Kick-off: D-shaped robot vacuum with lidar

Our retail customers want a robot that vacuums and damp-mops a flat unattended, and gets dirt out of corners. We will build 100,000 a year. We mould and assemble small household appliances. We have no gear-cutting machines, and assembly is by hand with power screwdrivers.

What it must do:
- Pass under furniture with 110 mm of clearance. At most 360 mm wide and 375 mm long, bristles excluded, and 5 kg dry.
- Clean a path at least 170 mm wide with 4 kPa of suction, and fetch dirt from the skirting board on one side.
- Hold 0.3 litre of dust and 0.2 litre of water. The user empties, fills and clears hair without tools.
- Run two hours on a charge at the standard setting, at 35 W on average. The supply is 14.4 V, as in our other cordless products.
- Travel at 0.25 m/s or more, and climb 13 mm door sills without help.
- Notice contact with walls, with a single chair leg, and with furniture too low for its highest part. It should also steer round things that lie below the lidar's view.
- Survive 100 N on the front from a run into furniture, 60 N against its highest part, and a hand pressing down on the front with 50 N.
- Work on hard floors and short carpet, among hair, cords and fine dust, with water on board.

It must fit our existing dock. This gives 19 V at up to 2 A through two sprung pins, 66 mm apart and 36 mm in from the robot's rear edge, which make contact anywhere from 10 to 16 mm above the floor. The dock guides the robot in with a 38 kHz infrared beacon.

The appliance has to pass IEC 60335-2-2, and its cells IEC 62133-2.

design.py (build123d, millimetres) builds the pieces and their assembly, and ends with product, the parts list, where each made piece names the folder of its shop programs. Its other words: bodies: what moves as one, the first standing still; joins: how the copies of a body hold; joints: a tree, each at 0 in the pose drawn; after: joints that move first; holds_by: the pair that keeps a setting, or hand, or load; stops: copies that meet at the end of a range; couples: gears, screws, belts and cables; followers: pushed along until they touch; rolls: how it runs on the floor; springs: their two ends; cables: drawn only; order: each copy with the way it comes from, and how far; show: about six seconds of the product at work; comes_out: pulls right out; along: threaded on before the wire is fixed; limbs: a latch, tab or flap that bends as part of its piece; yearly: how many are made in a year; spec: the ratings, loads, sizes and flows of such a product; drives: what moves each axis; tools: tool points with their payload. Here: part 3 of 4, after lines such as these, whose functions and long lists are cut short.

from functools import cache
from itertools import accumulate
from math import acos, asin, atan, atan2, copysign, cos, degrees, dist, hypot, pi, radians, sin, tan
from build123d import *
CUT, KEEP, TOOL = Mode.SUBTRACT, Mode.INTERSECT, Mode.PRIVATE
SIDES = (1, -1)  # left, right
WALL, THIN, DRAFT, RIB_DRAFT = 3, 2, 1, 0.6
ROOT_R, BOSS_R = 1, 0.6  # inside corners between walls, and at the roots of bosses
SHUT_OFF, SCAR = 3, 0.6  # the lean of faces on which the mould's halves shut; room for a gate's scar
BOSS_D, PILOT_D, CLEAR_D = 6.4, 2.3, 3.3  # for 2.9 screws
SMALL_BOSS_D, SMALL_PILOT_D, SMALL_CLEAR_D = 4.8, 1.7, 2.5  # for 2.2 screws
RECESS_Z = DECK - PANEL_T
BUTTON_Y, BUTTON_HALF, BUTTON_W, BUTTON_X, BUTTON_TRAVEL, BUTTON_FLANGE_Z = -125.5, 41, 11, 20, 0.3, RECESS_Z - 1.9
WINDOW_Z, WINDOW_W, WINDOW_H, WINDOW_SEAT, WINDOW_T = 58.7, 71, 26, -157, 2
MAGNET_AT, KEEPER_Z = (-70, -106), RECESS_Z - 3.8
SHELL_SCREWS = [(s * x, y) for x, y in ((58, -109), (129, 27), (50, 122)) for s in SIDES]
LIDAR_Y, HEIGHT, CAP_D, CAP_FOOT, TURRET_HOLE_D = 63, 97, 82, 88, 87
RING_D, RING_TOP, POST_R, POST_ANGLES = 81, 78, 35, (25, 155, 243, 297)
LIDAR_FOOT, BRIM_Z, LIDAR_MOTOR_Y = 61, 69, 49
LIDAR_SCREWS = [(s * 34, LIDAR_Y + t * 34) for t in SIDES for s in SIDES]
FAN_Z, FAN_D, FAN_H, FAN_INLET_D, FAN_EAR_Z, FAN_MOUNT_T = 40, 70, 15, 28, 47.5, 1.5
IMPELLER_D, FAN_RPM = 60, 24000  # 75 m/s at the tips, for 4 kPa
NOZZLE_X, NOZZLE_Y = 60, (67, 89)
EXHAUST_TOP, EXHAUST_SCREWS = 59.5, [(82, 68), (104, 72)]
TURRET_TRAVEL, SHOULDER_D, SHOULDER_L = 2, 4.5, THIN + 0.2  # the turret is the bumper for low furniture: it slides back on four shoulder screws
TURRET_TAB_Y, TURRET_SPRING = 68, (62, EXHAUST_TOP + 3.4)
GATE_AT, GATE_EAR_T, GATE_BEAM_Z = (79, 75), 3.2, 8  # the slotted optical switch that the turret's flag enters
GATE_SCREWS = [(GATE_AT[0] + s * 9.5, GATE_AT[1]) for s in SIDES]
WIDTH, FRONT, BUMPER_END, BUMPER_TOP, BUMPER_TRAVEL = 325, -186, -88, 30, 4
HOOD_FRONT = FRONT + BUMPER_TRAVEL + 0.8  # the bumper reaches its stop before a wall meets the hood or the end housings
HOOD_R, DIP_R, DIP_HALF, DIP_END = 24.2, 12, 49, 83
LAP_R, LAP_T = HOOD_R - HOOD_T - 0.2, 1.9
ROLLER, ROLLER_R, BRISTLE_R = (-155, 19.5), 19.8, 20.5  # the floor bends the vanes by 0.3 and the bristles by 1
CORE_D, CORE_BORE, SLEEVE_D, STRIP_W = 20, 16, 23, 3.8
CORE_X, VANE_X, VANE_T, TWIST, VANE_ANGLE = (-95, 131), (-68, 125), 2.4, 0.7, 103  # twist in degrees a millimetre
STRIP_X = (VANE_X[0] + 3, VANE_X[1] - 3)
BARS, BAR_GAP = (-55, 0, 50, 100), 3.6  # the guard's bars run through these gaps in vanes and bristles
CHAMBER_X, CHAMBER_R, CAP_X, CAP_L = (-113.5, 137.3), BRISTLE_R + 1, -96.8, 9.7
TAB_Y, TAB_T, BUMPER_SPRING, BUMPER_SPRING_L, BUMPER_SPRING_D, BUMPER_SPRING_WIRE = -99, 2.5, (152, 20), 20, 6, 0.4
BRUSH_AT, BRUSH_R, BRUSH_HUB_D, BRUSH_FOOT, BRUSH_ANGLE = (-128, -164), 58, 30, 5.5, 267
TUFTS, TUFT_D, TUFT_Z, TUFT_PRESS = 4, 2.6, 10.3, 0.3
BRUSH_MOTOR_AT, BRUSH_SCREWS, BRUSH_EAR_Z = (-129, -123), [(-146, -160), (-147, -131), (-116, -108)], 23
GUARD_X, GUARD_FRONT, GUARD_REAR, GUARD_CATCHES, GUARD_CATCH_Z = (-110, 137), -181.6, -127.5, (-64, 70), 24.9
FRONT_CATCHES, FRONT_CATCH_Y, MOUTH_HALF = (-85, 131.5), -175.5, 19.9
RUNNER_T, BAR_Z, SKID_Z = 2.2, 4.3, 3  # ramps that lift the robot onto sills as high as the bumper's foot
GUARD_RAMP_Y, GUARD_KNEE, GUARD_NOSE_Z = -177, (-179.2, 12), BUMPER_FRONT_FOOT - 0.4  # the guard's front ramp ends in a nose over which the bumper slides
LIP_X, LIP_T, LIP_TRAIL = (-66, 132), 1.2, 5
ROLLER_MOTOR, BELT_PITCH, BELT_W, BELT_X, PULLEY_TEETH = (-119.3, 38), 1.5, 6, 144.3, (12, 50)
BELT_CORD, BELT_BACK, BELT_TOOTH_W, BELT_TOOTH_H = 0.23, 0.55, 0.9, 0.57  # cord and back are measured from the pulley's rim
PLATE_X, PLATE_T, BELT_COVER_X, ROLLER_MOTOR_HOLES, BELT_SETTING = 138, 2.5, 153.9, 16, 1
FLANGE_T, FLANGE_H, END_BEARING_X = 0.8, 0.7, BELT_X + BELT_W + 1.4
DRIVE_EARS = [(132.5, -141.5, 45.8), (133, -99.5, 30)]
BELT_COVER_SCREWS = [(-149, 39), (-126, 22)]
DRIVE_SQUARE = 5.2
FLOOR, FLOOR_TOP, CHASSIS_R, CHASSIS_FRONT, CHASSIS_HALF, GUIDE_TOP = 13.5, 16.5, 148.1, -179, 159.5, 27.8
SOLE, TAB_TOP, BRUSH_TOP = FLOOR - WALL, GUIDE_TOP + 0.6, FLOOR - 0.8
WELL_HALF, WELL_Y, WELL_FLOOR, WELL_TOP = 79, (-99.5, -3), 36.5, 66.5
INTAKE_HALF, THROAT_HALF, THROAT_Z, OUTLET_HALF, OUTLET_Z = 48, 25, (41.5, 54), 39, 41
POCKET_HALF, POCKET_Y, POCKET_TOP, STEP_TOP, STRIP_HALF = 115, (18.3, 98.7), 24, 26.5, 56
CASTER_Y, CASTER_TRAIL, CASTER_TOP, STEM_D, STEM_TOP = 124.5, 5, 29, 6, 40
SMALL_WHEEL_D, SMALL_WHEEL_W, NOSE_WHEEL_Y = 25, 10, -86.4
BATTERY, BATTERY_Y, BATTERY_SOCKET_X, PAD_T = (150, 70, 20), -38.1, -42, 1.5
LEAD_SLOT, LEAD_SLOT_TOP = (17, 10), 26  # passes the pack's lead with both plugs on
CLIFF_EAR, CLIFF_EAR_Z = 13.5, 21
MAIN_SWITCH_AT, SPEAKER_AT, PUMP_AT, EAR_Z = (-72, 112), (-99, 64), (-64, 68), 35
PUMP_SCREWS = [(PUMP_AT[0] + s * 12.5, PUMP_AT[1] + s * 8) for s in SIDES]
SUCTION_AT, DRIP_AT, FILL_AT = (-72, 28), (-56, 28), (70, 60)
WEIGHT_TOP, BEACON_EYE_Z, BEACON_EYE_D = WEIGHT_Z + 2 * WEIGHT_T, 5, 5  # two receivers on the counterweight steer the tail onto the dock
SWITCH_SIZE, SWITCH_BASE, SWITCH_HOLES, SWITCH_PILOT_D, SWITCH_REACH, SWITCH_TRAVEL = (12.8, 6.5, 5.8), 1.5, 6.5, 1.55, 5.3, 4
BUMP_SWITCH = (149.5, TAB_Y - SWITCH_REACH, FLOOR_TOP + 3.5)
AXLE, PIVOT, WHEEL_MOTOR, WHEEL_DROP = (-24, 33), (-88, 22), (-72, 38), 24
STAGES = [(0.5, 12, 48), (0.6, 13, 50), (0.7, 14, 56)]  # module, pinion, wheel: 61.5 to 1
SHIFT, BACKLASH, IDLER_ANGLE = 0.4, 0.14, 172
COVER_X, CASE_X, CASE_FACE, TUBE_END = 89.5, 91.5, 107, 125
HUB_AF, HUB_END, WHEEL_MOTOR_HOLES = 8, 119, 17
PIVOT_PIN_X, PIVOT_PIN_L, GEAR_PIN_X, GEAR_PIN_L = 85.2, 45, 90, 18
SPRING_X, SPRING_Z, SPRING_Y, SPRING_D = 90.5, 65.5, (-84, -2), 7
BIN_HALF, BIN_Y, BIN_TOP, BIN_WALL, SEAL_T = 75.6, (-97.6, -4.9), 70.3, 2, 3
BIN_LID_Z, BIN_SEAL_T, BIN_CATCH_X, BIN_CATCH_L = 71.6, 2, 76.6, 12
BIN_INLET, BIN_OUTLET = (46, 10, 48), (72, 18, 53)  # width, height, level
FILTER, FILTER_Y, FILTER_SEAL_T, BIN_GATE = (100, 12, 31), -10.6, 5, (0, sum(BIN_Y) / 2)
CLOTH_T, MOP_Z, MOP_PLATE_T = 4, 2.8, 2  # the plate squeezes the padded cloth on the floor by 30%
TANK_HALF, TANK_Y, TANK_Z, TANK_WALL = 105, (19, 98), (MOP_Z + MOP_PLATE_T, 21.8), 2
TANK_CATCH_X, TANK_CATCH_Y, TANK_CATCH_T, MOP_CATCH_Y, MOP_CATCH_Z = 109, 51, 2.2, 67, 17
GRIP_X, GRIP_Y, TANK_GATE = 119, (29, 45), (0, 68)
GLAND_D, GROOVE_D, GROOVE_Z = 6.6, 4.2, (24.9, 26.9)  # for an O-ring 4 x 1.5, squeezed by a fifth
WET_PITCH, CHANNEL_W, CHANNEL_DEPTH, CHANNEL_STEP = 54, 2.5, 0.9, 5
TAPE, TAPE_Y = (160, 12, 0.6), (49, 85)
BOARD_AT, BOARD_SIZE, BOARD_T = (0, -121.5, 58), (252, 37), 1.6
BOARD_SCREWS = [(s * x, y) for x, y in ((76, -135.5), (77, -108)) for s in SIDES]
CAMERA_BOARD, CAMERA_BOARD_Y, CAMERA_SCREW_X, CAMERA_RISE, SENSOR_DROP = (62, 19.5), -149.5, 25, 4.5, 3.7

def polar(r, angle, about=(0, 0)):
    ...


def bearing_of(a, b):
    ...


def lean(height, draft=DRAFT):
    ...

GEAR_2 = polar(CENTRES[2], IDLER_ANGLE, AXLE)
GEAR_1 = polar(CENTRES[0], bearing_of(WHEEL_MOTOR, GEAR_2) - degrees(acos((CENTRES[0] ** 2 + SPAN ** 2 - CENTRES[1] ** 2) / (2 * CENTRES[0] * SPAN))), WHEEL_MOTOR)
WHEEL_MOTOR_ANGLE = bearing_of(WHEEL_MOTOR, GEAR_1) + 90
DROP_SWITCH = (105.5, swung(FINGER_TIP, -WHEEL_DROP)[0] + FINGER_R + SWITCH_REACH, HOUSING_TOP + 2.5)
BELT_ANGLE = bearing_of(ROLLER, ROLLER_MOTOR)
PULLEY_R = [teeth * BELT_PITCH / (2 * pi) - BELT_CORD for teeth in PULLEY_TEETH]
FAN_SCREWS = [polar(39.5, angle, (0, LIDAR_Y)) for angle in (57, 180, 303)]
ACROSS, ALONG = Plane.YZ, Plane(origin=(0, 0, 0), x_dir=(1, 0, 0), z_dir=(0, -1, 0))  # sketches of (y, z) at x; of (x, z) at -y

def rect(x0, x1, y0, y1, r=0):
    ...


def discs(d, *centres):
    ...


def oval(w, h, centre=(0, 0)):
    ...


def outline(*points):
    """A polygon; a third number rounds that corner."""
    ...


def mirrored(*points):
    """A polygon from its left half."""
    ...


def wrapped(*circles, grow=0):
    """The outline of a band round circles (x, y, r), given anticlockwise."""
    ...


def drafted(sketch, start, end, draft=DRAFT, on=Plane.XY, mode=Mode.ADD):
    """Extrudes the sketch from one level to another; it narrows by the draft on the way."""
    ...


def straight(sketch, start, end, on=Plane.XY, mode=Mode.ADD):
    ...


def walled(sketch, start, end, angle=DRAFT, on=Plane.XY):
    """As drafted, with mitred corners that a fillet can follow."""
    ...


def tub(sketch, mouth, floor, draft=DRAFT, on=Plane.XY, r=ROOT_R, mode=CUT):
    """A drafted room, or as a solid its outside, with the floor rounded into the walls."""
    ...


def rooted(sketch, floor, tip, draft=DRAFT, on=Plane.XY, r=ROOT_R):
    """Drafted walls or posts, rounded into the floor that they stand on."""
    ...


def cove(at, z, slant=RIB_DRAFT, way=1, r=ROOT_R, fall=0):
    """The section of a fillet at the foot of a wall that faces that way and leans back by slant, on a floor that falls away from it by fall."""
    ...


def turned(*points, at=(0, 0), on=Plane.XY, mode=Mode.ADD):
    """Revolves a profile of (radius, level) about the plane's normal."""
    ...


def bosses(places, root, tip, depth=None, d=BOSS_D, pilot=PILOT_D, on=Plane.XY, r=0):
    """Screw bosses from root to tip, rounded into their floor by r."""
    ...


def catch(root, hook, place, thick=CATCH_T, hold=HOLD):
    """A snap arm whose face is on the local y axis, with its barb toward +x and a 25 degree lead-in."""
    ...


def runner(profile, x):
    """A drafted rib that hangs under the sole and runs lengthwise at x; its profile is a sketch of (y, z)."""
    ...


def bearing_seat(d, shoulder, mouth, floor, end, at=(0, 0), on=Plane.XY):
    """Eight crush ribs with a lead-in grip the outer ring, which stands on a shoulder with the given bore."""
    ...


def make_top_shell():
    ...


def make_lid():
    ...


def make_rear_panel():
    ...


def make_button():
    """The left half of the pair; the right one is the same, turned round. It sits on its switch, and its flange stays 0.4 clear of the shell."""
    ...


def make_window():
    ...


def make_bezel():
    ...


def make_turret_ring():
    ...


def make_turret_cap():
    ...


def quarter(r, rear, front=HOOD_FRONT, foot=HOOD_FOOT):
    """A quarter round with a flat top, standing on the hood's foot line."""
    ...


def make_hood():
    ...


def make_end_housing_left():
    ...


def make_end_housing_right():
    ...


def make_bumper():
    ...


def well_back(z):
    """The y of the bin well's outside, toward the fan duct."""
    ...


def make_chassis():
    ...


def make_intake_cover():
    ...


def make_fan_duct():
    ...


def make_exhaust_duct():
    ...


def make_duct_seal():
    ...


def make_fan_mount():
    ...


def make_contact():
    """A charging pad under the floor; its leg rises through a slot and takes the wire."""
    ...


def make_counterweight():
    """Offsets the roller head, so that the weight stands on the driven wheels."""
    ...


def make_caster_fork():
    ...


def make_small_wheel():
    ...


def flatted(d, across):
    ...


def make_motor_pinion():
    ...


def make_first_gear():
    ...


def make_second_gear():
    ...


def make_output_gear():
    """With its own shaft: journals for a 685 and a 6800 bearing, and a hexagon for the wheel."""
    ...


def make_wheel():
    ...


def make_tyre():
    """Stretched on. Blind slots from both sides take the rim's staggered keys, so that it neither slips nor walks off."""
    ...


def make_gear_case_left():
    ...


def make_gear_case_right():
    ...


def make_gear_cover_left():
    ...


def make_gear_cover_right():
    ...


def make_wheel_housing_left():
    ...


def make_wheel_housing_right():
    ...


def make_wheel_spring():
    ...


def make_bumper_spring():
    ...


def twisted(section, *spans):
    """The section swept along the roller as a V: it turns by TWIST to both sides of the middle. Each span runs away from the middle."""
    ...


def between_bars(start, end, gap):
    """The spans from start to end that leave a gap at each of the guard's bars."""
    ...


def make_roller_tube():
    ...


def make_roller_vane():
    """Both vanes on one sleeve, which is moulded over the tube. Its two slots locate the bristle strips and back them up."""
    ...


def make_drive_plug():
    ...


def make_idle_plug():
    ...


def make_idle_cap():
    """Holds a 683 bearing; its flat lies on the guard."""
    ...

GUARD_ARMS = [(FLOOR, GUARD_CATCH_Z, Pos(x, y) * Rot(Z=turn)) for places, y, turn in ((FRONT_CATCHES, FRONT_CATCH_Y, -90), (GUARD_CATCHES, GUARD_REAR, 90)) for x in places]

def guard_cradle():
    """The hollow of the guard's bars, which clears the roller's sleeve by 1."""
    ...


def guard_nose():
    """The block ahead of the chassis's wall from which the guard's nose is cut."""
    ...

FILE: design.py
def make_roller_guard():
    """Bars tie its two rails together under the roller, keep cords out, and with its nose are the ramps on which the head rides up a sill."""
    (x0, x1), y = GUARD_X, ROLLER[0]
    mouth = [rect(start, end, y - r, y + r, 1) for start, end, r in ((CORE_X[0] - 1.7, CORE_X[1] + 2, CORE_D / 2 + 1), (VANE_X[0] - 2, VANE_X[1] + 1, MOUTH_HALF))]
    ramp = outline((y - MOUTH_HALF - 0.3, FLOOR), (y - MOUTH_HALF - 0.3, SOLE), (y - 5, BAR_Z, 12), (y + 5, BAR_Z, 12), (y + MOUTH_HALF + 0.3, SOLE), (y + MOUTH_HALF + 0.3, FLOOR))
    with BuildPart() as p:
        straight(rect(x0, x1, GUARD_FRONT, GUARD_REAR, 2) + rect(x1 - 8, x1 + 4, GUARD_FRONT, FRONT_CATCH_Y + 3, 2) - mouth, SOLE, FLOOR)
        for x in BARS:
            runner(ramp - guard_cradle(), x)
        runner(ramp, x1 - 2)  # shields the belt cover
        for x in FRONT_CATCHES:
            straight(rect(x - 6, x + 6, FRONT_CATCH_Y - 1.45, FRONT_CATCH_Y + 0.2), SOLE, FLOOR, mode=CUT)
        add(guard_nose())
        straight(outline((FRONT, SOLE), (GUARD_RAMP_Y, SOLE), GUARD_KNEE, (GUARD_FRONT, GUARD_NOSE_Z), (FRONT, GUARD_NOSE_Z)), x0, x1 + 4, ACROSS, CUT)
        drafted(rect(x0 + 0.3, CAP_X - CAP_L - 0.2, y - 8, y + 8), FLOOR, FLOOR + 6)  # keeps the roller in its socket
        for x in GUARD_CATCHES:
            straight(rect(x - 6, x + 6, GUARD_REAR - 0.2, GUARD_REAR), SOLE, FLOOR, mode=CUT)
        for arm in GUARD_ARMS:
            catch(*arm)
    return p.part


def lip_corners():
    front, rear = ROLLER[0] + MOUTH_HALF + 0.4, GUARD_REAR - 0.4
    return [(front, SOLE), (front, SOLE - LIP_T), (front + LIP_TRAIL, 0), (front + LIP_TRAIL + LIP_T - 0.2, 0), (front + LIP_T + 0.2, SOLE - LIP_T), (rear, SOLE - LIP_T), (rear, SOLE)]


def make_guard_lip():
    """A rubber profile: its foot lies under the guard, and its blade trails on the floor and folds flat over a sill."""
    with BuildPart() as p:
        straight(outline(*lip_corners()), *LIP_X, ACROSS)
    return p.part


def belt_teeth(which):
    """A 1.5GT pulley's outline."""
    r, count = PULLEY_R[which], PULLEY_TEETH[which]
    return discs(2 * r) - discs(BELT_TOOTH_W, *[polar(r - BELT_TOOTH_H + BELT_TOOTH_W / 2, 360 * k / count) for k in range(count)])


def make_motor_pulley():
    """Its flange guides the belt's inner edge."""
    with BuildPart() as p:
        straight(belt_teeth(0), BELT_X - 0.3, BELT_X + BELT_W + 0.6)
        straight(discs(2 * (PULLEY_R[0] + FLANGE_H)), BELT_X - 0.3 - FLANGE_T, BELT_X - 0.3)
        straight(flatted(2.24, 1.84), BELT_X - 0.3 - FLANGE_T, BELT_X + BELT_W + 0.6, mode=CUT)
    return p.part


def make_roller_pulley():
    """Journals for a 6800 and a 684 bearing, the square socket of the roller, and a flange for the belt's outer edge."""
    seat, end, journal = PLATE_X + 5.5, BELT_X + BELT_W + 0.3, END_BEARING_X
    with BuildPart() as p:
        straight(belt_teeth(1), BELT_X - 0.3, end)
        straight(discs(2 * (PULLEY_R[1] + FLANGE_H)), end, end + FLANGE_T)
        drafted(discs(18.4), end + FLANGE_T, BELT_X + 2.2, 2, mode=CUT)
        turned((0, PLATE_X), (4.6, PLATE_X), (5.04, PLATE_X + 0.5), (5.04, seat), (6.2, seat), (6.2, BELT_X + 1), (3, BELT_X + 1), (2.75, journal), (2.03, journal), (2.03, journal + 3.6), (1.7, journal + 3.9), (0, journal + 3.9))
        half = DRIVE_SQUARE / 2 + 0.15
        drafted(rect(-half, half, -half, half), PLATE_X, BELT_X + 0.2, RIB_DRAFT, mode=CUT)
        drafted(discs(2), BELT_X + 0.2, end, mode=CUT)
    return p.part


def belt_plan(grow):
    return wrapped((*ROLLER, PULLEY_R[1] + FLANGE_H + 0.6), (*ROLLER_MOTOR, 11), grow=grow)

def make_drive_plate():
    face, seat = PLATE_X + PLATE_T, PLATE_X + 0.5
    slot = lambda d, at: Pos(*at) * Rot(Z=BELT_ANGLE) * oval(d + BELT_SETTING, d)  # the motor slides to tension the belt
    end_wall = quarter(LAP_R - LAP_T - 0.4, ROLLER[0] + CHAMBER_R + 1, HOOD_FRONT + HOOD_R - LAP_R + LAP_T + 0.4, FLOOR_TOP + 0.2) & rect(CHASSIS_FRONT + 6.5, 0, 0, 60)
    with BuildPart() as p:
        straight(wrapped((*ROLLER, PULLEY_R[1] + FLANGE_H + 2.4), (*ROLLER_MOTOR, 14.3)) + end_wall + discs(SMALL_BOSS_D + 0.6, *BELT_COVER_SCREWS), PLATE_X - 0.4, face, ACROSS)
        straight(slot(29.4, ROLLER_MOTOR), PLATE_X - 0.4, PLATE_X, ACROSS, CUT)
        straight(discs(23, ROLLER), face, seat + 5, ACROSS)
        bosses(BELT_COVER_SCREWS, face, BELT_COVER_X - THIN, 11, SMALL_BOSS_D, SMALL_PILOT_D, ACROSS)
        bearing_seat(19, 16.6, seat + 5, seat, seat - 1, ROLLER, ACROSS)  # 6800
        straight(slot(10.2, ROLLER_MOTOR) + [slot(2.7, polar(s * ROLLER_MOTOR_HOLES / 2, BELT_ANGLE + 90, ROLLER_MOTOR)) for s in SIDES], PLATE_X, face, ACROSS, CUT)
        for x, y, z in DRIVE_EARS:
            drafted(rect(y - 3.6, y + 3.6, z - 0.06, z + 2.46), PLATE_X + 1, x - 3.6, RIB_DRAFT, ACROSS)
            straight(discs(CLEAR_D, (x, y)), z - 1, z + 3, mode=CUT)
        x, y, z = DRIVE_EARS[1]
        straight(outline((y + 4, z - 1), (y + 4, z + 3.5), (y - 9, z + 12), (y - 12, z - 1)), PLATE_X, face, ACROSS)
    return p.part


def make_belt_cover():
    face, seat = PLATE_X + PLATE_T, END_BEARING_X
    with BuildPart() as p:
        drafted(belt_plan(1.7), face, BELT_COVER_X, RIB_DRAFT, ACROSS)
        drafted(discs(SMALL_BOSS_D + 3.4, *BELT_COVER_SCREWS), face, BELT_COVER_X, RIB_DRAFT, ACROSS)
        drafted(discs(12.6, ROLLER), BELT_COVER_X, seat + 5.4, on=ACROSS)
        tub(belt_plan(0), face, BELT_COVER_X - THIN, RIB_DRAFT, ACROSS, 0.9)
        drafted(discs(SMALL_BOSS_D + 0.5, *BELT_COVER_SCREWS), face, BELT_COVER_X - THIN, RIB_DRAFT, ACROSS, CUT)
        bearing_seat(9, 6.8, BELT_COVER_X - THIN, seat + 4, seat + 4.3, ROLLER, ACROSS)  # 684
        straight(discs(SMALL_CLEAR_D, *BELT_COVER_SCREWS), BELT_COVER_X - THIN, BELT_COVER_X, ACROSS, CUT)
    return p.part


def tuft_grooves():
    """The grooves in which the tufts are glued, run out past the hub's rim."""
    half = TUFT_D / 2 + 0.03
    groove = discs(2 * half, (0, TUFT_Z)) + mirrored((half, TUFT_Z), (half + lean(BRUSH_TOP - TUFT_Z, SHUT_OFF), BRUSH_TOP))
    return [Rot(Z=360 * k / TUFTS) * straight(groove, 5.5, BRUSH_HUB_D / 2 + 3, ACROSS, TOOL) for k in range(TUFTS)]


def make_brush_hub():
    """A shallow cone, so that it rides up a sill. It clips onto the shaft, and a pull of about 20 N frees it."""
    r, top, low = BRUSH_HUB_D / 2, BRUSH_TOP, BRUSH_FOOT
    arms = [Rot(Z=360 * k / TUFTS) for k in range(TUFTS)]
    with BuildPart() as p:
        turned((0, low), (8, low), (r - 0.1, top - 2), (r, top), (0, top))
        hollow = turned((4.4, top), (4.6, low + 2), (7.5, low + 2), (r - 2, top - 1), (r - 1.8, top), mode=TOOL)
        add(hollow - [drafted(arm * rect(3.5, r, -2.8, 2.8), low, top, mode=TOOL) for arm in arms], mode=CUT)
        add(tuft_grooves(), mode=CUT)
        drafted(rect(-2.64, 2.64, -2.64, 2.64), low, top, RIB_DRAFT, mode=CUT)
        # two tongues, with room to spring back, whose barbs lie in the shaft's neck
        drafted(Sketch() + [rect(s * 2.5, s * 4.5, -3.1, 3.1) for s in SIDES], top, low + 1.5, RIB_DRAFT, mode=CUT)
        tongue = outline((2.66, low + 1), (2.6, top - 1.82), (2.2, top - 1.42), (2.2, top - 1.2), (2.8, top - 0.3), (3.55, top - 0.3), (3.65, low + 1))
        clip = straight(tongue, -3, 3, ALONG, TOOL) & drafted(rect(1.5, 5, -2, 2), low + 1, top, RIB_DRAFT, mode=TOOL)
        add([Rot(Z=180 * k) * clip for k in range(2)])
    return p.part


# Dust bin

def bin_plan(inset):
    return rect(inset - BIN_HALF, BIN_HALF - inset, BIN_Y[0] + inset, BIN_Y[1] - inset, 6 - inset)


def bin_port(size, grow=0):
    w, h, z = size
    return rect(-w / 2 - grow, w / 2 + grow, z - h / 2 - grow, z + h / 2 + grow, 2 + max(grow, -1))


def make_bin():
    wall, floor = BIN_WALL, WELL_FLOOR + BIN_WALL
    with BuildPart() as p:
        tub(bin_plan(0), BIN_TOP, WELL_FLOOR, RIB_DRAFT, r=ROOT_R + wall, mode=Mode.ADD)
        tub(bin_plan(wall), BIN_TOP, floor, RIB_DRAFT)
        for s in SIDES:  # the lug for the lid's catch, two runners, and the filter's guide, whose corners are sharp only where the filter seats
            middle = sum(BIN_Y) / 2
            drafted(rect(s * (BIN_HALF - 1), s * BIN_CATCH_X, middle - 4, middle + 4), BIN_TOP, BIN_LID_Z - BIN_CATCH_L, RIB_DRAFT)
            rail = Rot(Z=-90 * s) * mirrored((3, BIN_HALF - 1), (3, BIN_HALF), (1, BIN_HALF, ROOT_R), (1, WELL_HALF - 0.1))
            add([walled(Pos(0, middle + t * 32) * rail, BIN_TOP, floor + 1.5, RIB_DRAFT) for t in SIDES])
            x, y, back = FILTER[0] / 2 + 0.1, FILTER_Y - FILTER[1], BIN_Y[1] - wall - lean(BIN_TOP - floor + 0.5, RIB_DRAFT)
            guide = outline((s * x, back, ROOT_R), (s * (x - 2.3), back), (s * (x - 2.3), back + 1), (s * (x + 4.5), back + 1), (s * (x + 4.5), back), (s * (x + 2.2), back, ROOT_R), (s * (x + 2.2), y - 2.2), (s * (x - 4), y - 2.2), (s * (x - 4), y), (s * x, y))
            add(walled(guide, floor - 0.5, BIN_TOP - 4, RIB_DRAFT))
            straight(cove(s * (x + 2.2), floor, way=s), 1.9 - y, -back, ALONG)
            straight(cove(y - 2.2, floor, way=-1), s * (x - 3.7), s * (x + 1.9), ACROSS)
        straight(bin_port(BIN_INLET), -BIN_Y[0] + 1, -BIN_Y[0] - 3, ALONG, CUT)
        straight(bin_port(BIN_OUTLET), -BIN_Y[1] - 1, -BIN_Y[1] + 3, ALONG, CUT)
    return p.part


BIN_LID_ARMS = [(-0.5, BIN_CATCH_L, Pos(s * BIN_CATCH_X, sum(BIN_Y) / 2, BIN_LID_Z) * Rot(Z=90 + s * 90) * Rot(X=180)) for s in SIDES]


def make_bin_lid():
    """The bin is lifted by it, so its barbs are square; a fingernail frees them."""
    low, top, middle, wells = BIN_LID_Z, BIN_LID_Z + BIN_WALL, sum(BIN_Y) / 2, [(s * 15, -55) for s in SIDES]
    windows = [rect(s * (BIN_CATCH_X - 1.45), s * (BIN_CATCH_X + 0.2), middle - 5.5, middle + 5.5) for s in SIDES]
    with BuildPart() as p:
        straight(bin_plan(0) + rect(-BIN_CATCH_X - 2, BIN_CATCH_X + 2, middle - 9, middle + 9, 1) - windows, low, top)
        drafted(bin_plan(BIN_WALL + 0.2), low, low - 4, RIB_DRAFT)
        tub(bin_plan(BIN_WALL + 1.7), low - 4, low, RIB_DRAFT)
        straight(rect(-FILTER[0] / 2 - 3, FILTER[0] / 2 + 3, BIN_Y[1] - 6, BIN_Y[1]), low - 4, low, mode=CUT)
        for arm in BIN_LID_ARMS:
            catch(*arm, hold=90)
        for x, y in wells:  # finger wells
            rooted(rect(x - 11, x + 11, y - 14, y + 14, 7), low, low - 9, 3)
            tub(rect(x - 9.3, x + 9.3, y - 12.3, y + 12.3, 5.3), top, low - 7.2, 3)
    return p.part


def make_bin_seal():
    with BuildPart() as p:
        straight(bin_plan(-0.1) - bin_plan(BIN_WALL + 0.2), 0, BIN_SEAL_T)
    return p.part


def make_filter_seal():
    w, _, h = FILTER
    with BuildPart() as p:
        straight(rect(-w / 2, w / 2, ROOT_R, h, 1) - rect(7 - w / 2, w / 2 - 7, 5.5, h - 7, 1), 0, FILTER_SEAL_T)
    return p.part


def make_seal(port):
    w, h, _ = port
    with BuildPart() as p:
        straight(bin_port((w, h, 0), 4.5) - bin_port((w, h, 0), 0.5), 0, SEAL_T)
    return p.part


def make_inlet_seal():
    return make_seal(BIN_INLET)


def make_outlet_seal():
    return make_seal(BIN_OUTLET)


def make_bin_flap():
    w, h, _ = BIN_INLET
    with BuildPart() as p:
        straight(rect(-w / 2 - 2, w / 2 + 2, -h / 2 - 2, h / 2 + 8, 1.5), 0, 0.5)
    return p.part


# Water tank and mop

def tank_plan(inset, half=TANK_HALF):
    y0, y1 = TANK_Y
    return mirrored((half - inset, y0 + inset, 5 - inset), (half - inset, 73.6 + TANK_HALF + 9 - half - inset / 2, 8 - inset), (91.6 - inset / 2, y1 - inset, 8 - inset))


TANK_ARMS = [(TANK_Z[0] + TANK_WALL - 0.5, STEP_TOP + 0.1, Pos(s * TANK_CATCH_X, TANK_CATCH_Y) * Rot(Z=90 - s * 90)) for s in SIDES]
MOP_ARMS = [(TANK_Z[0] - 0.5, MOP_CATCH_Z, Pos(s * TANK_CATCH_X, MOP_CATCH_Y) * Rot(Z=90 - s * 90)) for s in SIDES]


def make_tank():
    low, high = TANK_Z
    floor = low + TANK_WALL
    with BuildPart() as p:
        drafted(tank_plan(0), low, high)
        for s, arm in zip(SIDES, TANK_ARMS):  # flanges with the tank's own catches, and the lugs for the mop's
            straight(outline((s * (TANK_HALF - 2), TANK_CATCH_Y - 6), (s * (TANK_CATCH_X - 0.3), TANK_CATCH_Y - 6), (s * (TANK_CATCH_X - 0.3), TANK_CATCH_Y + 6), (s * (TANK_CATCH_X + 4), TANK_CATCH_Y + 8),
                             (s * (TANK_CATCH_X + 4), MOP_CATCH_Y + 8), (s * (TANK_HALF - 2), MOP_CATCH_Y + 8)) - rect(s * (TANK_CATCH_X - 2.7), s * (TANK_CATCH_X + 0.1), MOP_CATCH_Y - 5.5, MOP_CATCH_Y + 5.5), low, floor)
            straight(rect(s * (TANK_HALF - 4), s * GRIP_X, *GRIP_Y, 3), low, floor)  # finger grip
            catch(*arm, TANK_CATCH_T)
            drafted(rect(s * (TANK_CATCH_X + 0.1), s * (TANK_CATCH_X + 2.2), MOP_CATCH_Y - 4, MOP_CATCH_Y + 4), floor, MOP_CATCH_Z - 0.1, RIB_DRAFT)
        tub(tank_plan(TANK_WALL + 0.1), high, floor, RIB_DRAFT)
        rooted(discs(7.6, DRIP_AT), floor, high, r=BOSS_R)  # the pump's water falls through this chimney
        drafted(discs(4.2, DRIP_AT), low, high, mode=CUT)
    return p.part


def make_tank_lid():
    high = TANK_Z[1]
    top, intake = high + TANK_WALL, TANK_Z[0] + TANK_WALL + 0.8
    with BuildPart() as p:
        straight(tank_plan(0.3), high, top)
        straight(tank_plan(TANK_WALL + 0.2) - tank_plan(TANK_WALL + 1.4), high, high - 1.2)
        drafted(wrapped((*FILL_AT, 13), (FILL_AT[0] - 22, FILL_AT[1], 8.8)), high, high - 2.4)
        straight(wrapped((*FILL_AT, 11.2), (FILL_AT[0] - 22, FILL_AT[1], 7)), top, top - 2, mode=CUT)  # with room for a finger at the plug's tab
        straight(discs(14, FILL_AT) + discs(3.6, DRIP_AT), top, high - 4, mode=CUT)
        land, root, (under, over) = GLAND_D / 2 - 0.15, GROOVE_D / 2, GROOVE_Z
        turned((0, intake), (2, intake), (2.2, high), (2.2, top), (land, top), (land, under), (root, under), (root, over), (land, over), (land, over + 0.7), (land - 0.6, STEP_TOP + 1.8), (0, STEP_TOP + 1.8), at=SUCTION_AT)  # dip tube, and spigot with the O-ring's groove
        drafted(discs(2.1, SUCTION_AT), intake, STEP_TOP + 1.8, RIB_DRAFT, mode=CUT)
    return p.part


def make_tank_plug():
    """Its pinhole lets air in as the pump draws."""
    with BuildPart() as p:
        turned((0.4, -4.4), (6.5, -4.4), (7.35, -3.4), (7.35, 0), (10.5, 0), (10.5, 1.6), (5.3, 1.6), (5.1, -2.6), (0.4, -2.6))
        straight(rect(-19, -8, -4, 4, 2), 0.7, 1.6)  # pull tab
    return p.part


def under_mop_edge():
    """The plate's front edge is bevelled, so that it rides up a sill."""
    return outline((TANK_Y[0] - 3, MOP_Z), (TANK_Y[0] + 3, MOP_Z), (TANK_Y[0], MOP_Z + 1.2))


def make_mop_plate():
    """The tank's floor covers its channels. They fork twice, so that the water has the same way to each of the four holes."""
    low, top = MOP_Z, MOP_Z + MOP_PLATE_T
    (x, y), w = DRIP_AT, CHANNEL_W / 2
    channel = lambda x0, x1, y0, y1: rect(x0 - w, x1 + w, y0 - w, y1 + w, w - 0.2)
    first, second = y + CHANNEL_STEP, y + 2 * CHANNEL_STEP
    tree = [channel(x, 0, y, y), channel(0, 0, y, first), channel(-WET_PITCH, WET_PITCH, first, first)]
    for fork in (s * WET_PITCH for s in SIDES):
        tree += [channel(fork, fork, first, second), channel(fork - WET_PITCH / 2, fork + WET_PITCH / 2, second, second)]
    with BuildPart() as p:
        straight(tank_plan(0, TANK_CATCH_X) - [rect(s * (TANK_CATCH_X - 0.2), s * (TANK_CATCH_X + 1), MOP_CATCH_Y - 6, MOP_CATCH_Y + 6) for s in SIDES], low, top)
        straight(under_mop_edge(), -TANK_CATCH_X, TANK_CATCH_X, ACROSS, CUT)
        straight(discs(4.6, DRIP_AT) + tree, top, top - CHANNEL_DEPTH, mode=CUT)
        straight(discs(1.2, *[((k - 1.5) * WET_PITCH, second) for k in range(4)]), low, top, mode=CUT)
        drafted(Sketch() + [rect(-TAPE[0] / 2 - 0.3, TAPE[0] / 2 + 0.3, y - TAPE[1] / 2 - 0.3, y + TAPE[1] / 2 + 0.3, 0.5) for y in TAPE_Y], low, low + TAPE[2], 5, mode=CUT)
        drafted(discs(7, TANK_GATE), top, top - SCAR, 45, mode=CUT)  # clears the scar of the tank's sprue
        for arm in MOP_ARMS:
            catch(*arm)
    return p.part


def make_mop_cloth():
    """Padded microfibre. It is drawn at its free thickness, from the floor into the plate that presses it down."""
    with BuildPart() as p:
        straight(tank_plan(0.3, TANK_CATCH_X), 0, CLOTH_T)
    return p.part


# Boards

BOARD_NOTCHES = [(x + 5.5 if x > 0 else BATTERY_SOCKET_X + LEAD_SLOT[0] / 2, x - 5.5, y - 5 - BOARD_AT[1]) for x, y in SHELL_SCREWS[:2]]  # for the shell's bosses and the pack's lead
BOARD_HOLES = [(x - BOARD_AT[0], y - BOARD_AT[1]) for x, y in BOARD_SCREWS]


def main_board_corners():
    w, h = BOARD_SIZE[0] / 2, BOARD_SIZE[1] / 2
    notches = [corner for x1, x0, y in BOARD_NOTCHES for corner in ((x1, h), (x1, y, 2), (x0, y, 2), (x0, h))]
    return [(-w, -h, 2), (w, -h, 2), (w, h, 2), *notches, (-w, h, 2)]


def make_main_board():
    with BuildPart() as p:
        straight(outline(*main_board_corners()) - discs(3.2, *BOARD_HOLES), 0, BOARD_T)
    return p.part


def camera_board_corners():
    w, h = CAMERA_BOARD[0] / 2, CAMERA_BOARD[1] / 2
    return [(-w, -h, 9), (w, -h, 9), (w, h, 9), (-w, h, 9)]


def make_camera_board():
    with BuildPart() as p:
        straight(outline(*camera_board_corners()) - discs(2.4, *[(s * CAMERA_SCREW_X, 0) for s in SIDES]), 0, BOARD_T)
    return p.part


# Bought parts, to their catalogue sizes, but for the bristles and the lidar's head

def screw(d, length, head, high, tip):
    with BuildPart() as p:
        turned((0, -length), (tip[0] / 2, -length), (d / 2, tip[1] - length), (d / 2, 0), (head / 2, 0), (head / 2, high * 0.5), (head * 0.32, high), (0, high))
        straight(rect(-d / 2, d / 2, -d / 9, d / 9) + rect(-d / 9, d / 9, -d / 2, d / 2), high, high * 0.4, mode=CUT)
    return p.part


@cache
def tapping(d, length):
    return screw(d, length, *{2.9: (5.5, 2.4), 2.2: (4.2, 1.8), 2: (3.8, 1.66)}[d], (d / 5, d * 0.8))


@cache
def machine_screw(d, length):
    return screw(d, length, *{3: (5.6, 2.4), 2.5: (5, 2.1)}[d], (d * 0.77, d * 0.12))


def make_shoulder_screw():
    """The shoulder clamps the lidar's foot and guides the turret ring, which keeps 0.2 of play under the head."""
    with BuildPart() as p:
        add(screw(SHOULDER_D, SHOULDER_L, 8, 2, (SHOULDER_D - 0.2, 0.1)))
        turned((0, -19), (0.3, -19), (1.45, -16.7), (1.45, -SHOULDER_L), (0, -SHOULDER_L))
    return p.part


def ring(bore, d, length):
    with BuildPart() as p:
        straight(discs(d) - discs(bore), 0, length)
    return p.part


BEARINGS = {"683": (3, 4.3, 7, 3), "684": (4, 5.6, 9, 4), "685": (5, 6.9, 11, 5), "6800": (10, 12.9, 19, 5)}


def inner_ring(name):
    bore, land, _, width = BEARINGS[name]
    return ring(bore, land, width)


def outer_ring(name):
    _, land, d, width = BEARINGS[name]
    return ring(land + 0.2, d, width)


def dowel(d, length):
    with BuildPart() as p:
        Cylinder(d / 2, length, align=(Align.CENTER, Align.CENTER, Align.MIN))
        chamfer(p.edges().filter_by(GeomType.CIRCLE), d / 10)
    return p.part


def can_motor(d, length, nose, shaft, holes, thread):
    """A brushed motor behind its face at z = 0, with the Hall board at the tail; its lead is soldered on and leaves sideways through a strain relief."""
    with BuildPart() as p:
        turned((shaft / 2 + 0.03, 1.6), (nose / 2, 1.6), (nose / 2, 0), (d / 2, 0, 1), (d / 2, -length), (3.2, -length), (3.2, -length - 1.2), (d / 2 - 0.5, -length - 1.2), (d / 2 - 0.5, -length - 2.4), (shaft / 2 + 0.03, -length - 2.4))
        straight(rect(-2, 2, -9.5, -7.5) + rect(-3, 3, 7, d / 2 - 1), -length - 2.4, -length - 6)
        straight(discs(thread, (holes / 2, 0), (-holes / 2, 0)), 0, -3.5, mode=CUT)
    return p.part


def motor_shaft(shaft, length, out):
    """The shaft with its flat, and the eight-pole magnet disc."""
    with BuildPart() as p:
        straight(discs(shaft), -length - 3, 1.8)
        straight(flatted(shaft, shaft - 0.4), 1.8, out)
        straight(discs(12), -length - 3, -length - 5.5)
    return p.part


def make_belt():
    with BuildPart() as p:
        pulleys = [(*ROLLER, PULLEY_R[1]), (*ROLLER_MOTOR, PULLEY_R[0])]
        straight(wrapped(*pulleys, grow=BELT_BACK) - wrapped(*pulleys), BELT_X, BELT_X + BELT_W, ACROSS)
    return p.part


def make_bristle_strip():
    """Free, the bristles reach BRISTLE_R. All are drawn as short as the floor bends them, a few tenths into it"""
    with BuildPart() as p:
        add(twisted(rect(CORE_D / 2 - 1, SLEEVE_D / 2, -STRIP_W / 2, STRIP_W / 2) - discs(CORE_D + 0.04), (0, STRIP_X[0]), (0, STRIP_X[1])))
        tuft = turned((0, CORE_D / 2 + 1), (1.3, CORE_D / 2 + 1), (1.9, ROLLER_R - 0.1), (0, ROLLER_R), on=ACROSS, mode=TOOL)
        for a, b in between_bars(STRIP_X[0] + 2, STRIP_X[1] - 2, BAR_GAP + 3.8):
            count = int(abs(b - a) / 4)
            add([Pos(Z=z) * Rot(Z=TWIST * abs(z)) * tuft for z in (a + (b - a) * k / count for k in range(count + 1))])
    return p.part


def make_tuft():
    """Free, it runs on downward at its slant. It is drawn as the floor bends it, and TUFT_PRESS into the floor."""
    lying = TUFT_D / 2 - TUFT_PRESS
    with BuildPart() as p:
        with BuildLine(ALONG) as path:
            bend = JernArc(Line((5.6, TUFT_Z), (12.8, TUFT_Z)) @ 1, (1, 0), 8, -32)
            Line(Bezier(bend @ 1, bend @ 1 + (bend % 1) * 9, (32, lying), (44, lying)) @ 1, (BRUSH_R, lying))
        sweep(Plane((5.6, 0, TUFT_Z), z_dir=(1, 0, 0)) * discs(TUFT_D), path.wire())
    return p.part


def make_brush_motor():
    """An upright motor on a flat gearbox with three ears."""
    with BuildPart() as p:
        straight(wrapped((*BRUSH_AT, 12), (*BRUSH_MOTOR_AT, 12.8)), FLOOR_TOP + 0.4, GUIDE_TOP - 0.4)
        for place in BRUSH_SCREWS:
            near = min((BRUSH_AT, BRUSH_MOTOR_AT), key=lambda c: dist(c, place))
            straight(wrapped((*place, 3.5), (*near, 5)) - discs(CLEAR_D, place), BRUSH_EAR_Z, BRUSH_EAR_Z + 2)
        turned((0, GUIDE_TOP - 1), (12.2, GUIDE_TOP - 1), (12.2, 51, 1), (3.2, 51), (3.2, 52.5), (0, 52.5), at=BRUSH_MOTOR_AT)
        straight(discs(7.1, BRUSH_AT), FLOOR_TOP, FLOOR_TOP + 7.1, mode=CUT)
    return p.part


def make_brush_shaft():
    with BuildPart() as p:
        straight(discs(7), BRUSH_TOP, FLOOR_TOP + 7)
        straight(rect(-2.5, 2.5, -2.5, 2.5), BRUSH_TOP, BRUSH_FOOT + 3.5)
        notch = straight(outline((2.1, BRUSH_TOP), (3, BRUSH_TOP), (3, BRUSH_TOP - 2.3), (2.1, BRUSH_TOP - 1.4)), -3, 3, ALONG, TOOL)
        add([Rot(Z=90 * k) * notch for k in range(4)], mode=CUT)  # the neck for the hub's tongues, on all sides, so that the hub fits any way round
    return p.part


def make_fan_housing():
    """A brushless blower: inlet below, scroll, nozzle to the left, driver on top."""
    y0, y1 = (y - LIDAR_Y for y in NOZZLE_Y)
    ears = [(x, y - LIDAR_Y) for x, y in FAN_SCREWS]
    with BuildPart() as p:
        straight(discs(FAN_D) + rect(0, NOZZLE_X, y0, y1), FAN_Z, FAN_Z + FAN_H)
        straight(Sketch() + [wrapped((*ear, 3.6), (ear[0] * 0.8, ear[1] * 0.8, 5)) for ear in ears] - discs(CLEAR_D, *ears), FAN_EAR_Z, FAN_EAR_Z + 2)
        turned((0, FAN_Z + FAN_H), (22, FAN_Z + FAN_H), (22, FAN_Z + FAN_H + 1.6), (15, FAN_Z + FAN_H + 1.6), (15, FAN_Z + FAN_H + 4.5, 1), (0, FAN_Z + FAN_H + 4.5))
        straight(discs(FAN_D - 3) + rect(0, NOZZLE_X + 1, y0 + 1.5, y1 - 1.5), FAN_Z + 1.5, FAN_Z + FAN_H - 1.5, mode=CUT)
        straight(discs(FAN_INLET_D), FAN_Z, FAN_Z + 1.5, mode=CUT)
        straight(discs(3.06), FAN_Z + 2, FAN_Z + FAN_H + 3.55, mode=CUT)
    return p.part


def make_impeller():
    top = FAN_Z + FAN_H - 2.2
    with BuildPart() as p:
        straight(discs(IMPELLER_D), top - 1.2, top)
        straight(Sketch() + [Rot(Z=40 * k) * Pos(11, 0) * Rot(Z=40) * rect(0, 20.4, -0.5, 0.5) for k in range(9)], FAN_Z + 2.5, top - 1.2)
        turned((0, FAN_Z + 5), (2.5, FAN_Z + 5), (7, top - 1.2), (1.5, top - 1.2), (1.5, FAN_Z + FAN_H + 3.5), (0, FAN_Z + FAN_H + 3.5))
    return p.part


def make_lidar_base():
    """Plate on four feet, with the motor, its pulley and the round belt."""
    feet, motor = [(x, y - LIDAR_Y) for x, y in LIDAR_SCREWS], (0, LIDAR_MOTOR_Y)
    belt = [(0, 0, 28.1), (*motor, 5.4)]
    with BuildPart() as p:
        straight(wrapped((0, 0, 38), (*motor, 13.5)) + [wrapped((*foot, 4), (foot[0] * 0.7, foot[1] * 0.7, 7)) for foot in feet], LIDAR_FOOT, LIDAR_FOOT + 2)
        straight(discs(8, *feet), LIDAR_FOOT, BRIM_Z)
        straight(discs(25), LIDAR_FOOT, BRIM_Z + 3)
        turned((0, LIDAR_FOOT - 12), (12.2, LIDAR_FOOT - 12, 1), (12.2, LIDAR_FOOT), (1, LIDAR_FOOT), (1, 64), (6.2, 64), (5.5, 65.7), (6.2, 67.4), (0, 67.4), at=motor)
        straight(wrapped(*belt, grow=1.4) - wrapped(*belt), 65, 66.4)
        straight(discs(CLEAR_D, *feet), LIDAR_FOOT, BRIM_Z, mode=CUT)
    return p.part


def make_lidar_head():
    scan = (RING_TOP + CAP_FOOT) / 2
    with BuildPart() as p:
        turned((12.55, BRIM_Z + 3.05), (12.55, 64), (28, 64), (28, 67.5), (30, 67.5), (30, CAP_FOOT + 4, 2), (0, CAP_FOOT + 4), (0, BRIM_Z + 3.05))
        straight(discs(6, (-12, scan)) + discs(8.5, (11, scan)), 22, 31, ALONG, CUT)  # laser and line sensor
    return p.part


def make_battery():
    """Eight 18650 cells side by side in their sleeve, with the protection board and the socket along their front ends."""
    w, length, h = BATTERY
    with BuildPart() as p:
        straight(rect(-w / 2, w / 2, 0, h, 8), -length / 2, length / 2, ALONG)
        straight(discs(4, *[(k * w / 8, z) for k in range(-3, 4) for z in (-1.2, h + 1.2)]), -length / 2, length / 2, ALONG, CUT)
        straight(rect(BATTERY_SOCKET_X - 6.5, BATTERY_SOCKET_X + 6.5, -length / 2 - 6.5, -length / 2), 2, 8)
    return p.part


def make_filter():
    w, deep, h = FILTER
    with BuildPart() as p:
        straight(rect(-w / 2, w / 2, 0, h) - [rect(x - 0.9, x + 0.9, 2.5, h - 2.5) for x in range(-45, 46, 3)], 0, deep, ALONG)
    return p.part


def make_cliff_sensor():
    with BuildPart() as p:
        straight(rect(-8.5, 8.5, -4, 4, 1), FLOOR_TOP, CLIFF_EAR_Z + 1.5)
        straight(rect(-7, 7, -2.5, 2.5, 1), FLOOR + 0.3, FLOOR_TOP)
        straight(wrapped((CLIFF_EAR, 0, 2.6), (6, 0, 2.6)) - discs(SMALL_CLEAR_D, (CLIFF_EAR, 0)), CLIFF_EAR_Z, CLIFF_EAR_Z + 1.5)
        straight(discs(3.2, (-3.5, 0), (3.5, 0)), FLOOR, FLOOR_TOP, mode=CUT)
    return p.part


def make_wall_sensor():
    with BuildPart() as p:
        straight(rect(-9.8, -3.5, -8.5, 8.5, 1), 0, 9)
        straight(wrapped((0, 0, 2.6), (-5, 0, 2.6)) - discs(SMALL_CLEAR_D), 0, 1.5)
        straight(discs(3.2, (-3.5, 5), (3.5, 5)), -10, -7, ACROSS, CUT)
    return p.part


def make_dock_receiver():
    with BuildPart() as p:
        straight(rect(-4, 4, 4, 10, 1), 0, 9)
        straight(wrapped((0, 0, 3.5), (0, 6, 3.5)) - discs(CLEAR_D), 0, 1.5)
        turned((0, -10), (2, -10), (2, -11.5, 1.2), (0, -11.5), at=(0, BEACON_EYE_Z), on=ALONG)
    return p.part


def make_optical_switch():
    with BuildPart() as p:
        straight(oval(25, 6.2) - discs(3.2, *[(x - GATE_AT[0], 0) for x, _ in GATE_SCREWS]), 0, GATE_EAR_T)
        straight(rect(-6.2, 6.2, -3.1, 3.1) - rect(-1.6, 1.6, -4, 4), GATE_EAR_T, GATE_BEAM_Z + 2.8)
    return p.part


def make_microswitch():
    length, high, thick = SWITCH_SIZE
    with BuildPart() as p:
        straight(rect(-length / 2, length / 2, -SWITCH_BASE, high - SWITCH_BASE) - discs(2.1, *[(s * SWITCH_HOLES / 2, 0) for s in SIDES]), 0, thick)
        straight(Sketch() + [rect(x - 0.45, x + 0.45, -SWITCH_BASE - 3.5, -SWITCH_BASE) for x in (-5, 0, 5)], 1.4, thick - 1.4)
        straight(rect(-1.23, 1.23, -1.1, high), 1.37, thick - 1.37, mode=CUT)
    return p.part


def make_switch_lever():
    """The bumper holds its two levers pressed and lets them go at a knock; a wheel arm presses its lever near full drop."""
    with BuildPart() as p:
        straight(rect(-6, 6, SWITCH_REACH - 0.2, SWITCH_REACH) + rect(-1.2, 1.2, -1, SWITCH_REACH), 1.4, SWITCH_SIZE[2] - 1.4)
    return p.part


def make_rocker():
    with BuildPart() as p:
        straight(rect(-10.5, 10.5, -7.5, 7.5), 0, 2)
        straight(outline((-8.3, 2), (8.3, 2), (8.3, 5), (0, 3.1), (-8.3, 3.1)), -5, 5, ALONG)
        straight(rect(-9.5, 9.5, -6.35, 6.35), 0, -11)
        straight(mirrored((9.5, -6.5), (10.1, -WALL - 0.4), (10.1, -WALL - 0.05)), -2, 2, ALONG)
        straight(rect(-3.9, -3.1, -2.4, 2.4) + rect(3.1, 3.9, -2.4, 2.4), -11, -17)
    return p.part


def make_speaker():
    with BuildPart() as p:
        turned((0, -6), (8, -6), (8, -3), (14, 0), (14, 3), (12.5, 3), (5, 0.5), (0, 1.5))
        straight(Sketch() + [wrapped((0, s * 18, 3.4), (0, s * 13, 2)) - discs(CLEAR_D, (0, s * 18)) for s in SIDES], 0, 1.5)
    return p.part


def make_pump():
    ears = [(x - PUMP_AT[0], y - PUMP_AT[1]) for x, y in PUMP_SCREWS]
    with BuildPart() as p:
        straight(discs(15.5, (0, 2)), -22, 4, ALONG)
        straight(rect(-8.5, 8.5, -6.5, 10.5, 3), 4, 18, ALONG)
        straight(discs(3, (-4.5, 5), (4.5, 5)), 18, 23, ALONG)
        straight(Sketch() + [wrapped((*ear, 3.3), (0, ear[1], 3.3)) - discs(CLEAR_D, ear) for ear in ears], 0, 1.5)
    return p.part


def make_hook_tape():
    with BuildPart() as p:
        Box(*TAPE, align=(Align.CENTER, Align.CENTER, Align.MIN))
    return p.part


def make_o_ring():
    with BuildPart() as p:
        Torus(2.75, 0.75)
    return p.part


def make_key_switch():
    with BuildPart() as p:
        straight(rect(-3, 3, -3, 3), 0, 3.5)
        straight(discs(3.56), 3.5, 1.5, mode=CUT)
    return p.part


def make_key_plunger():
    with BuildPart() as p:
        straight(discs(3.5), 1.5 + BUTTON_TRAVEL, 7.3)
    return p.part


def make_camera():
    with BuildPart() as p:
        straight(rect(-4.25, 4.25, -4.25, 4.25), 0, 3.5)
        turned((0, 3.5), (3.5, 3.5), (3.5, 6.5), (1.5, 6.5), (1, 5.8), (0, 5.8))
    return p.part


# Places

def top_down(x, y, z):
    return Pos(x, y, z)


def bottom_up(x, y, z):
    return Pos(x, y, z) * Rot(X=180)


def across(side, centre, x=0, angle=0, way=1):
    """On an axis along x, x out from the middle on that side; local z points outboard, or inboard with way -1."""
    return Plane((side * x, *centre), (0, *polar(1, angle)), (side * way, 0, 0)).location


def facing_front(x, y, z, tilt=0):
    return Pos(x, y, z) * Rot(X=90 + tilt)


def meshed(phase, centre, count, other, other_count):
    """The angle at which a gear's gap meets its mate's tooth."""
    line = bearing_of(centre, other)
    return line + 180 + 180 / other_count - (phase - line) * count / other_count


PHASE_2 = meshed(IDLER_ANGLE, AXLE, STAGES[2][2], GEAR_2, STAGES[2][1])
PHASE_1 = meshed(PHASE_2, GEAR_2, STAGES[1][2], GEAR_1, STAGES[1][1])
PHASE_0 = meshed(PHASE_1, GEAR_1, STAGES[0][2], WHEEL_MOTOR, STAGES[0][1])
WHEEL_MOTOR_SIZE, ROLLER_MOTOR_SIZE = (24.4, 30.8), (29, 47)
ON_ROLLER = lambda x=0, turn=0: across(1, ROLLER, x, VANE_ANGLE + turn)
bin_face = lambda end, z: BIN_Y[end] + (1 - 2 * end) * lean(BIN_TOP - z, RIB_DRAFT)
CASTER_AXLE, NOSE_AXLE = (CASTER_Y + CASTER_TRAIL, SMALL_WHEEL_D / 2), (NOSE_WHEEL_Y, SMALL_WHEEL_D / 2)
SPRING_TABS = [*[("bumper", s * BUMPER_SPRING[0], TAB_Y + TAB_T, BUMPER_SPRING[1]) for s in SIDES], ("turret", TURRET_SPRING[0], TURRET_TAB_Y, TURRET_SPRING[1])]
FLAP_AT = (0, bin_face(0, BIN_INLET[2]) + BIN_WALL, BIN_INLET[2])

if __name__ == "__main__":
    long_screw, short_screw, small_screw = tapping(2.9, 13), tapping(2.9, 9.5), tapping(2.2, 6.5)
    button, key_switch, key_plunger, microswitch, cliff_sensor = make_button(), make_key_switch(), make_key_plunger(), make_microswitch(), make_cliff_sensor()
    wheel, tyre, small_wheel, wheel_spring, bumper_spring = make_wheel(), make_tyre(), make_small_wheel(), make_wheel_spring(), make_bumper_spring()
    motor_pinion, first_gear, second_gear, output_gear = make_motor_pinion(), make_first_gear(), make_second_gear(), make_output_gear()
    wheel_motor, wheel_rotor = can_motor(*WHEEL_MOTOR_SIZE, 6.1, 2, WHEEL_MOTOR_HOLES, 3), motor_shaft(2, WHEEL_MOTOR_SIZE[1], 9)
    strip, tuft, contact, fan_mount, counterweight = make_bristle_strip(), make_tuft(), make_contact(), make_fan_mount(), make_counterweight()
    big_inner, big_outer, gear_pin, axle_pin, pivot_pin, washer = inner_ring("6800"), outer_ring("6800"), dowel(2, GEAR_PIN_L), dowel(3, 18), dowel(4, PIVOT_PIN_L), ring(3.2, 7, 0.5)
    switch_lever, small_inner, small_outer, dock_receiver, shoulder_screw = make_switch_lever(), inner_ring("685"), outer_ring("685"), make_dock_receiver(), make_shoulder_screw()
    bump_switches = [Pos(s * BUMP_SWITCH[0], *BUMP_SWITCH[1:]) for s in SIDES]
    drop_switches = [Pos(s * DROP_SWITCH[0], *DROP_SWITCH[1:]) * Rot(Z=180) for s in SIDES]
    camera_place = facing_front(0, CAMERA_BOARD_Y + BOARD_T, WINDOW_Z)
    assembly = Compound(children=[
        Location() * make_chassis(),  # Chassis-1
        Location() * make_top_shell(),  # Top shell-1
        Location() * make_lid(),  # Lid-1
        Location() * make_rear_panel(),  # Rear panel-1
        *[Pos(0, BUTTON_Y) * Rot(Z=90 - 90 * s) * button for s in SIDES],  # Button
        Location() * make_window(),  # Camera window-1
        Location() * make_bezel(),  # Bezel-1
        Pos(0, LIDAR_Y) * make_turret_ring(),  # Turret ring-1
        Pos(0, LIDAR_Y) * make_turret_cap(),  # Turret cap-1
        Location() * make_hood(),  # Hood-1
        Location() * make_end_housing_left(),  # Left end housing-1
        Location() * make_end_housing_right(),  # Right end housing-1
        Location() * make_bumper(),  # Bumper-1
        *[facing_front(x, y + BUMPER_SPRING_L, z) * bumper_spring for _, x, y, z in SPRING_TABS],  # Bumper spring
        Pos(*GATE_AT, EXHAUST_TOP) * make_optical_switch(),  # Turret switch-1
        *[place * microswitch for place in bump_switches],  # Bumper switch
        Pos(*MAGNET_AT, RECESS_Z - 3) * dowel(6, 3),  # Lid magnet-1
        Pos(*MAGNET_AT, KEEPER_Z) * washer,  # Magnet keeper-1
        Location() * make_gear_case_left(),  # Left gear case-1
        Location() * make_gear_case_right(),  # Right gear case-1
        Location() * make_gear_cover_left(),  # Left gear cover-1
        Location() * make_gear_cover_right(),  # Right gear cover-1
        Location() * make_wheel_housing_left(),  # Left wheel housing-1
        Location() * make_wheel_housing_right(),  # Right wheel housing-1
        *[across(s, WHEEL_MOTOR, CASE_FACE, WHEEL_MOTOR_ANGLE + 90 + 90 * s, -1) * wheel_motor for s in SIDES],  # Wheel motor
        *[across(s, WHEEL_MOTOR, CASE_FACE, PHASE_0, -1) * wheel_rotor for s in SIDES],  # Wheel motor shaft
        *[across(s, WHEEL_MOTOR, angle=PHASE_0) * motor_pinion for s in SIDES],  # Motor pinion
        *[across(s, GEAR_1, angle=PHASE_1) * first_gear for s in SIDES],  # First gear
        *[across(s, GEAR_2, angle=PHASE_2) * second_gear for s in SIDES],  # Second gear
        *[across(s, AXLE, angle=IDLER_ANGLE) * output_gear for s in SIDES],  # Output gear
        *[across(s, AXLE, angle=IDLER_ANGLE) * wheel for s in SIDES],  # Wheel
        *[across(s, AXLE, angle=IDLER_ANGLE) * tyre for s in SIDES],  # Tyre
        *[across(s, centre, GEAR_PIN_X) * gear_pin for s in SIDES for centre in (GEAR_1, GEAR_2)],  # Gear pin
        *[across(s, PIVOT, PIVOT_PIN_X) * pivot_pin for s in SIDES],  # Pivot pin
        *[across(s, AXLE, CASE_FACE - 1.7) * big_inner for s in SIDES],  # Wheel bearing inner ring
        *[across(s, AXLE, CASE_FACE - 1.7) * big_outer for s in SIDES],  # Wheel bearing outer ring
        *[across(s, AXLE, CASE_X - 4.7) * small_inner for s in SIDES],  # Cover bearing inner ring
        *[across(s, AXLE, CASE_X - 4.7) * small_outer for s in SIDES],  # Cover bearing outer ring
        *[facing_front(s * SPRING_X, SPRING_Y[1], SPRING_Z) * wheel_spring for s in SIDES],  # Wheel spring
        *[place * microswitch for place in drop_switches],  # Drop switch
        *[place * switch_lever for place in bump_switches + [place * Pos(Y=SWITCH_TRAVEL) for place in drop_switches]],  # Switch lever
        Pos(0, CASTER_Y) * make_caster_fork(),  # Caster fork-1
        *[across(1, axle) * small_wheel for axle in (CASTER_AXLE, NOSE_AXLE)],  # Small wheel
        *[across(1, axle, -9) * axle_pin for axle in (CASTER_AXLE, NOSE_AXLE)],  # Small wheel pin
        Pos(0, CASTER_Y, STEM_TOP + 0.2) * washer,  # Caster washer-1
        ON_ROLLER() * make_roller_tube(),  # Roller tube-1
        ON_ROLLER() * make_roller_vane(),  # Roller vane-1
        *[ON_ROLLER(turn=turn) * strip for turn in (90, 270)],  # Bristle strip
        ON_ROLLER() * make_drive_plug(),  # Drive plug-1
        ON_ROLLER() * make_idle_plug(),  # Idle plug-1
        ON_ROLLER(CAP_X - 3.5) * dowel(3, 12),  # Idle pin-1
        across(1, ROLLER) * make_idle_cap(),  # Idle cap-1
        ON_ROLLER(CAP_X - 3.3) * inner_ring("683"),  # Idle bearing inner ring-1
        ON_ROLLER(CAP_X - 3.3) * outer_ring("683"),  # Idle bearing outer ring-1
        Location() * make_roller_guard(),  # Roller guard-1
        Location() * make_guard_lip(),  # Guard lip-1
        Location() * make_drive_plate(),  # Drive plate-1
        Location() * make_belt_cover(),  # Belt cover-1
        across(1, ROLLER_MOTOR, PLATE_X, BELT_ANGLE - 90) * can_motor(*ROLLER_MOTOR_SIZE, 10, 2.3, ROLLER_MOTOR_HOLES, 2.5),  # Roller motor-1
        across(1, ROLLER_MOTOR, PLATE_X) * motor_shaft(2.3, ROLLER_MOTOR_SIZE[1], 13),  # Roller motor shaft-1
        across(1, ROLLER_MOTOR) * make_motor_pulley(),  # Motor pulley-1
        ON_ROLLER() * make_roller_pulley(),  # Roller pulley-1
        Location() * make_belt(),  # Belt-1
        ON_ROLLER(PLATE_X + 0.5) * big_inner,  # Pulley bearing inner ring-1
        ON_ROLLER(PLATE_X + 0.5) * big_outer,  # Pulley bearing outer ring-1
        ON_ROLLER(END_BEARING_X) * inner_ring("684"),  # Belt cover bearing inner ring-1
        ON_ROLLER(END_BEARING_X) * outer_ring("684"),  # Belt cover bearing outer ring-1
        Location() * make_brush_motor(),  # Brush motor-1
        Pos(*BRUSH_AT) * Rot(Z=BRUSH_ANGLE) * make_brush_shaft(),  # Brush shaft-1
        Pos(*BRUSH_AT) * Rot(Z=BRUSH_ANGLE) * make_brush_hub(),  # Brush hub-1
        *[Pos(*BRUSH_AT) * Rot(Z=BRUSH_ANGLE + 360 * k / TUFTS) * tuft for k in range(TUFTS)],  # Brush tuft
        Location() * make_intake_cover(),  # Intake cover-1
        Location() * make_bin(),  # Bin-1
        Location() * make_bin_lid(),  # Bin lid-1
        Pos(Z=BIN_LID_Z - BIN_SEAL_T) * make_bin_seal(),  # Bin seal-1
        facing_front(0, bin_face(0, BIN_INLET[2]), BIN_INLET[2], RIB_DRAFT) * make_inlet_seal(),  # Inlet seal-1
        facing_front(0, bin_face(1, BIN_OUTLET[2]), BIN_OUTLET[2], 180 - RIB_DRAFT) * make_outlet_seal(),  # Outlet seal-1
        facing_front(*FLAP_AT, RIB_DRAFT) * Pos(Z=-0.5) * make_bin_flap(),  # Bin flap-1
        Pos(0, FILTER_Y, WELL_FLOOR + BIN_WALL) * make_filter(),  # Filter-1
        facing_front(0, FILTER_Y + FILTER_SEAL_T, WELL_FLOOR + BIN_WALL) * make_filter_seal(),  # Filter seal-1
        Location() * make_fan_duct(),  # Fan duct-1
        *[facing_front(s * (OUTLET_HALF + 3), well_back(STEP_TOP), STEP_TOP, RIB_DRAFT) * Pos(Z=-SEAL_T) * make_duct_seal() for s in SIDES],  # Duct seal
        Location() * make_exhaust_duct(),  # Exhaust duct-1
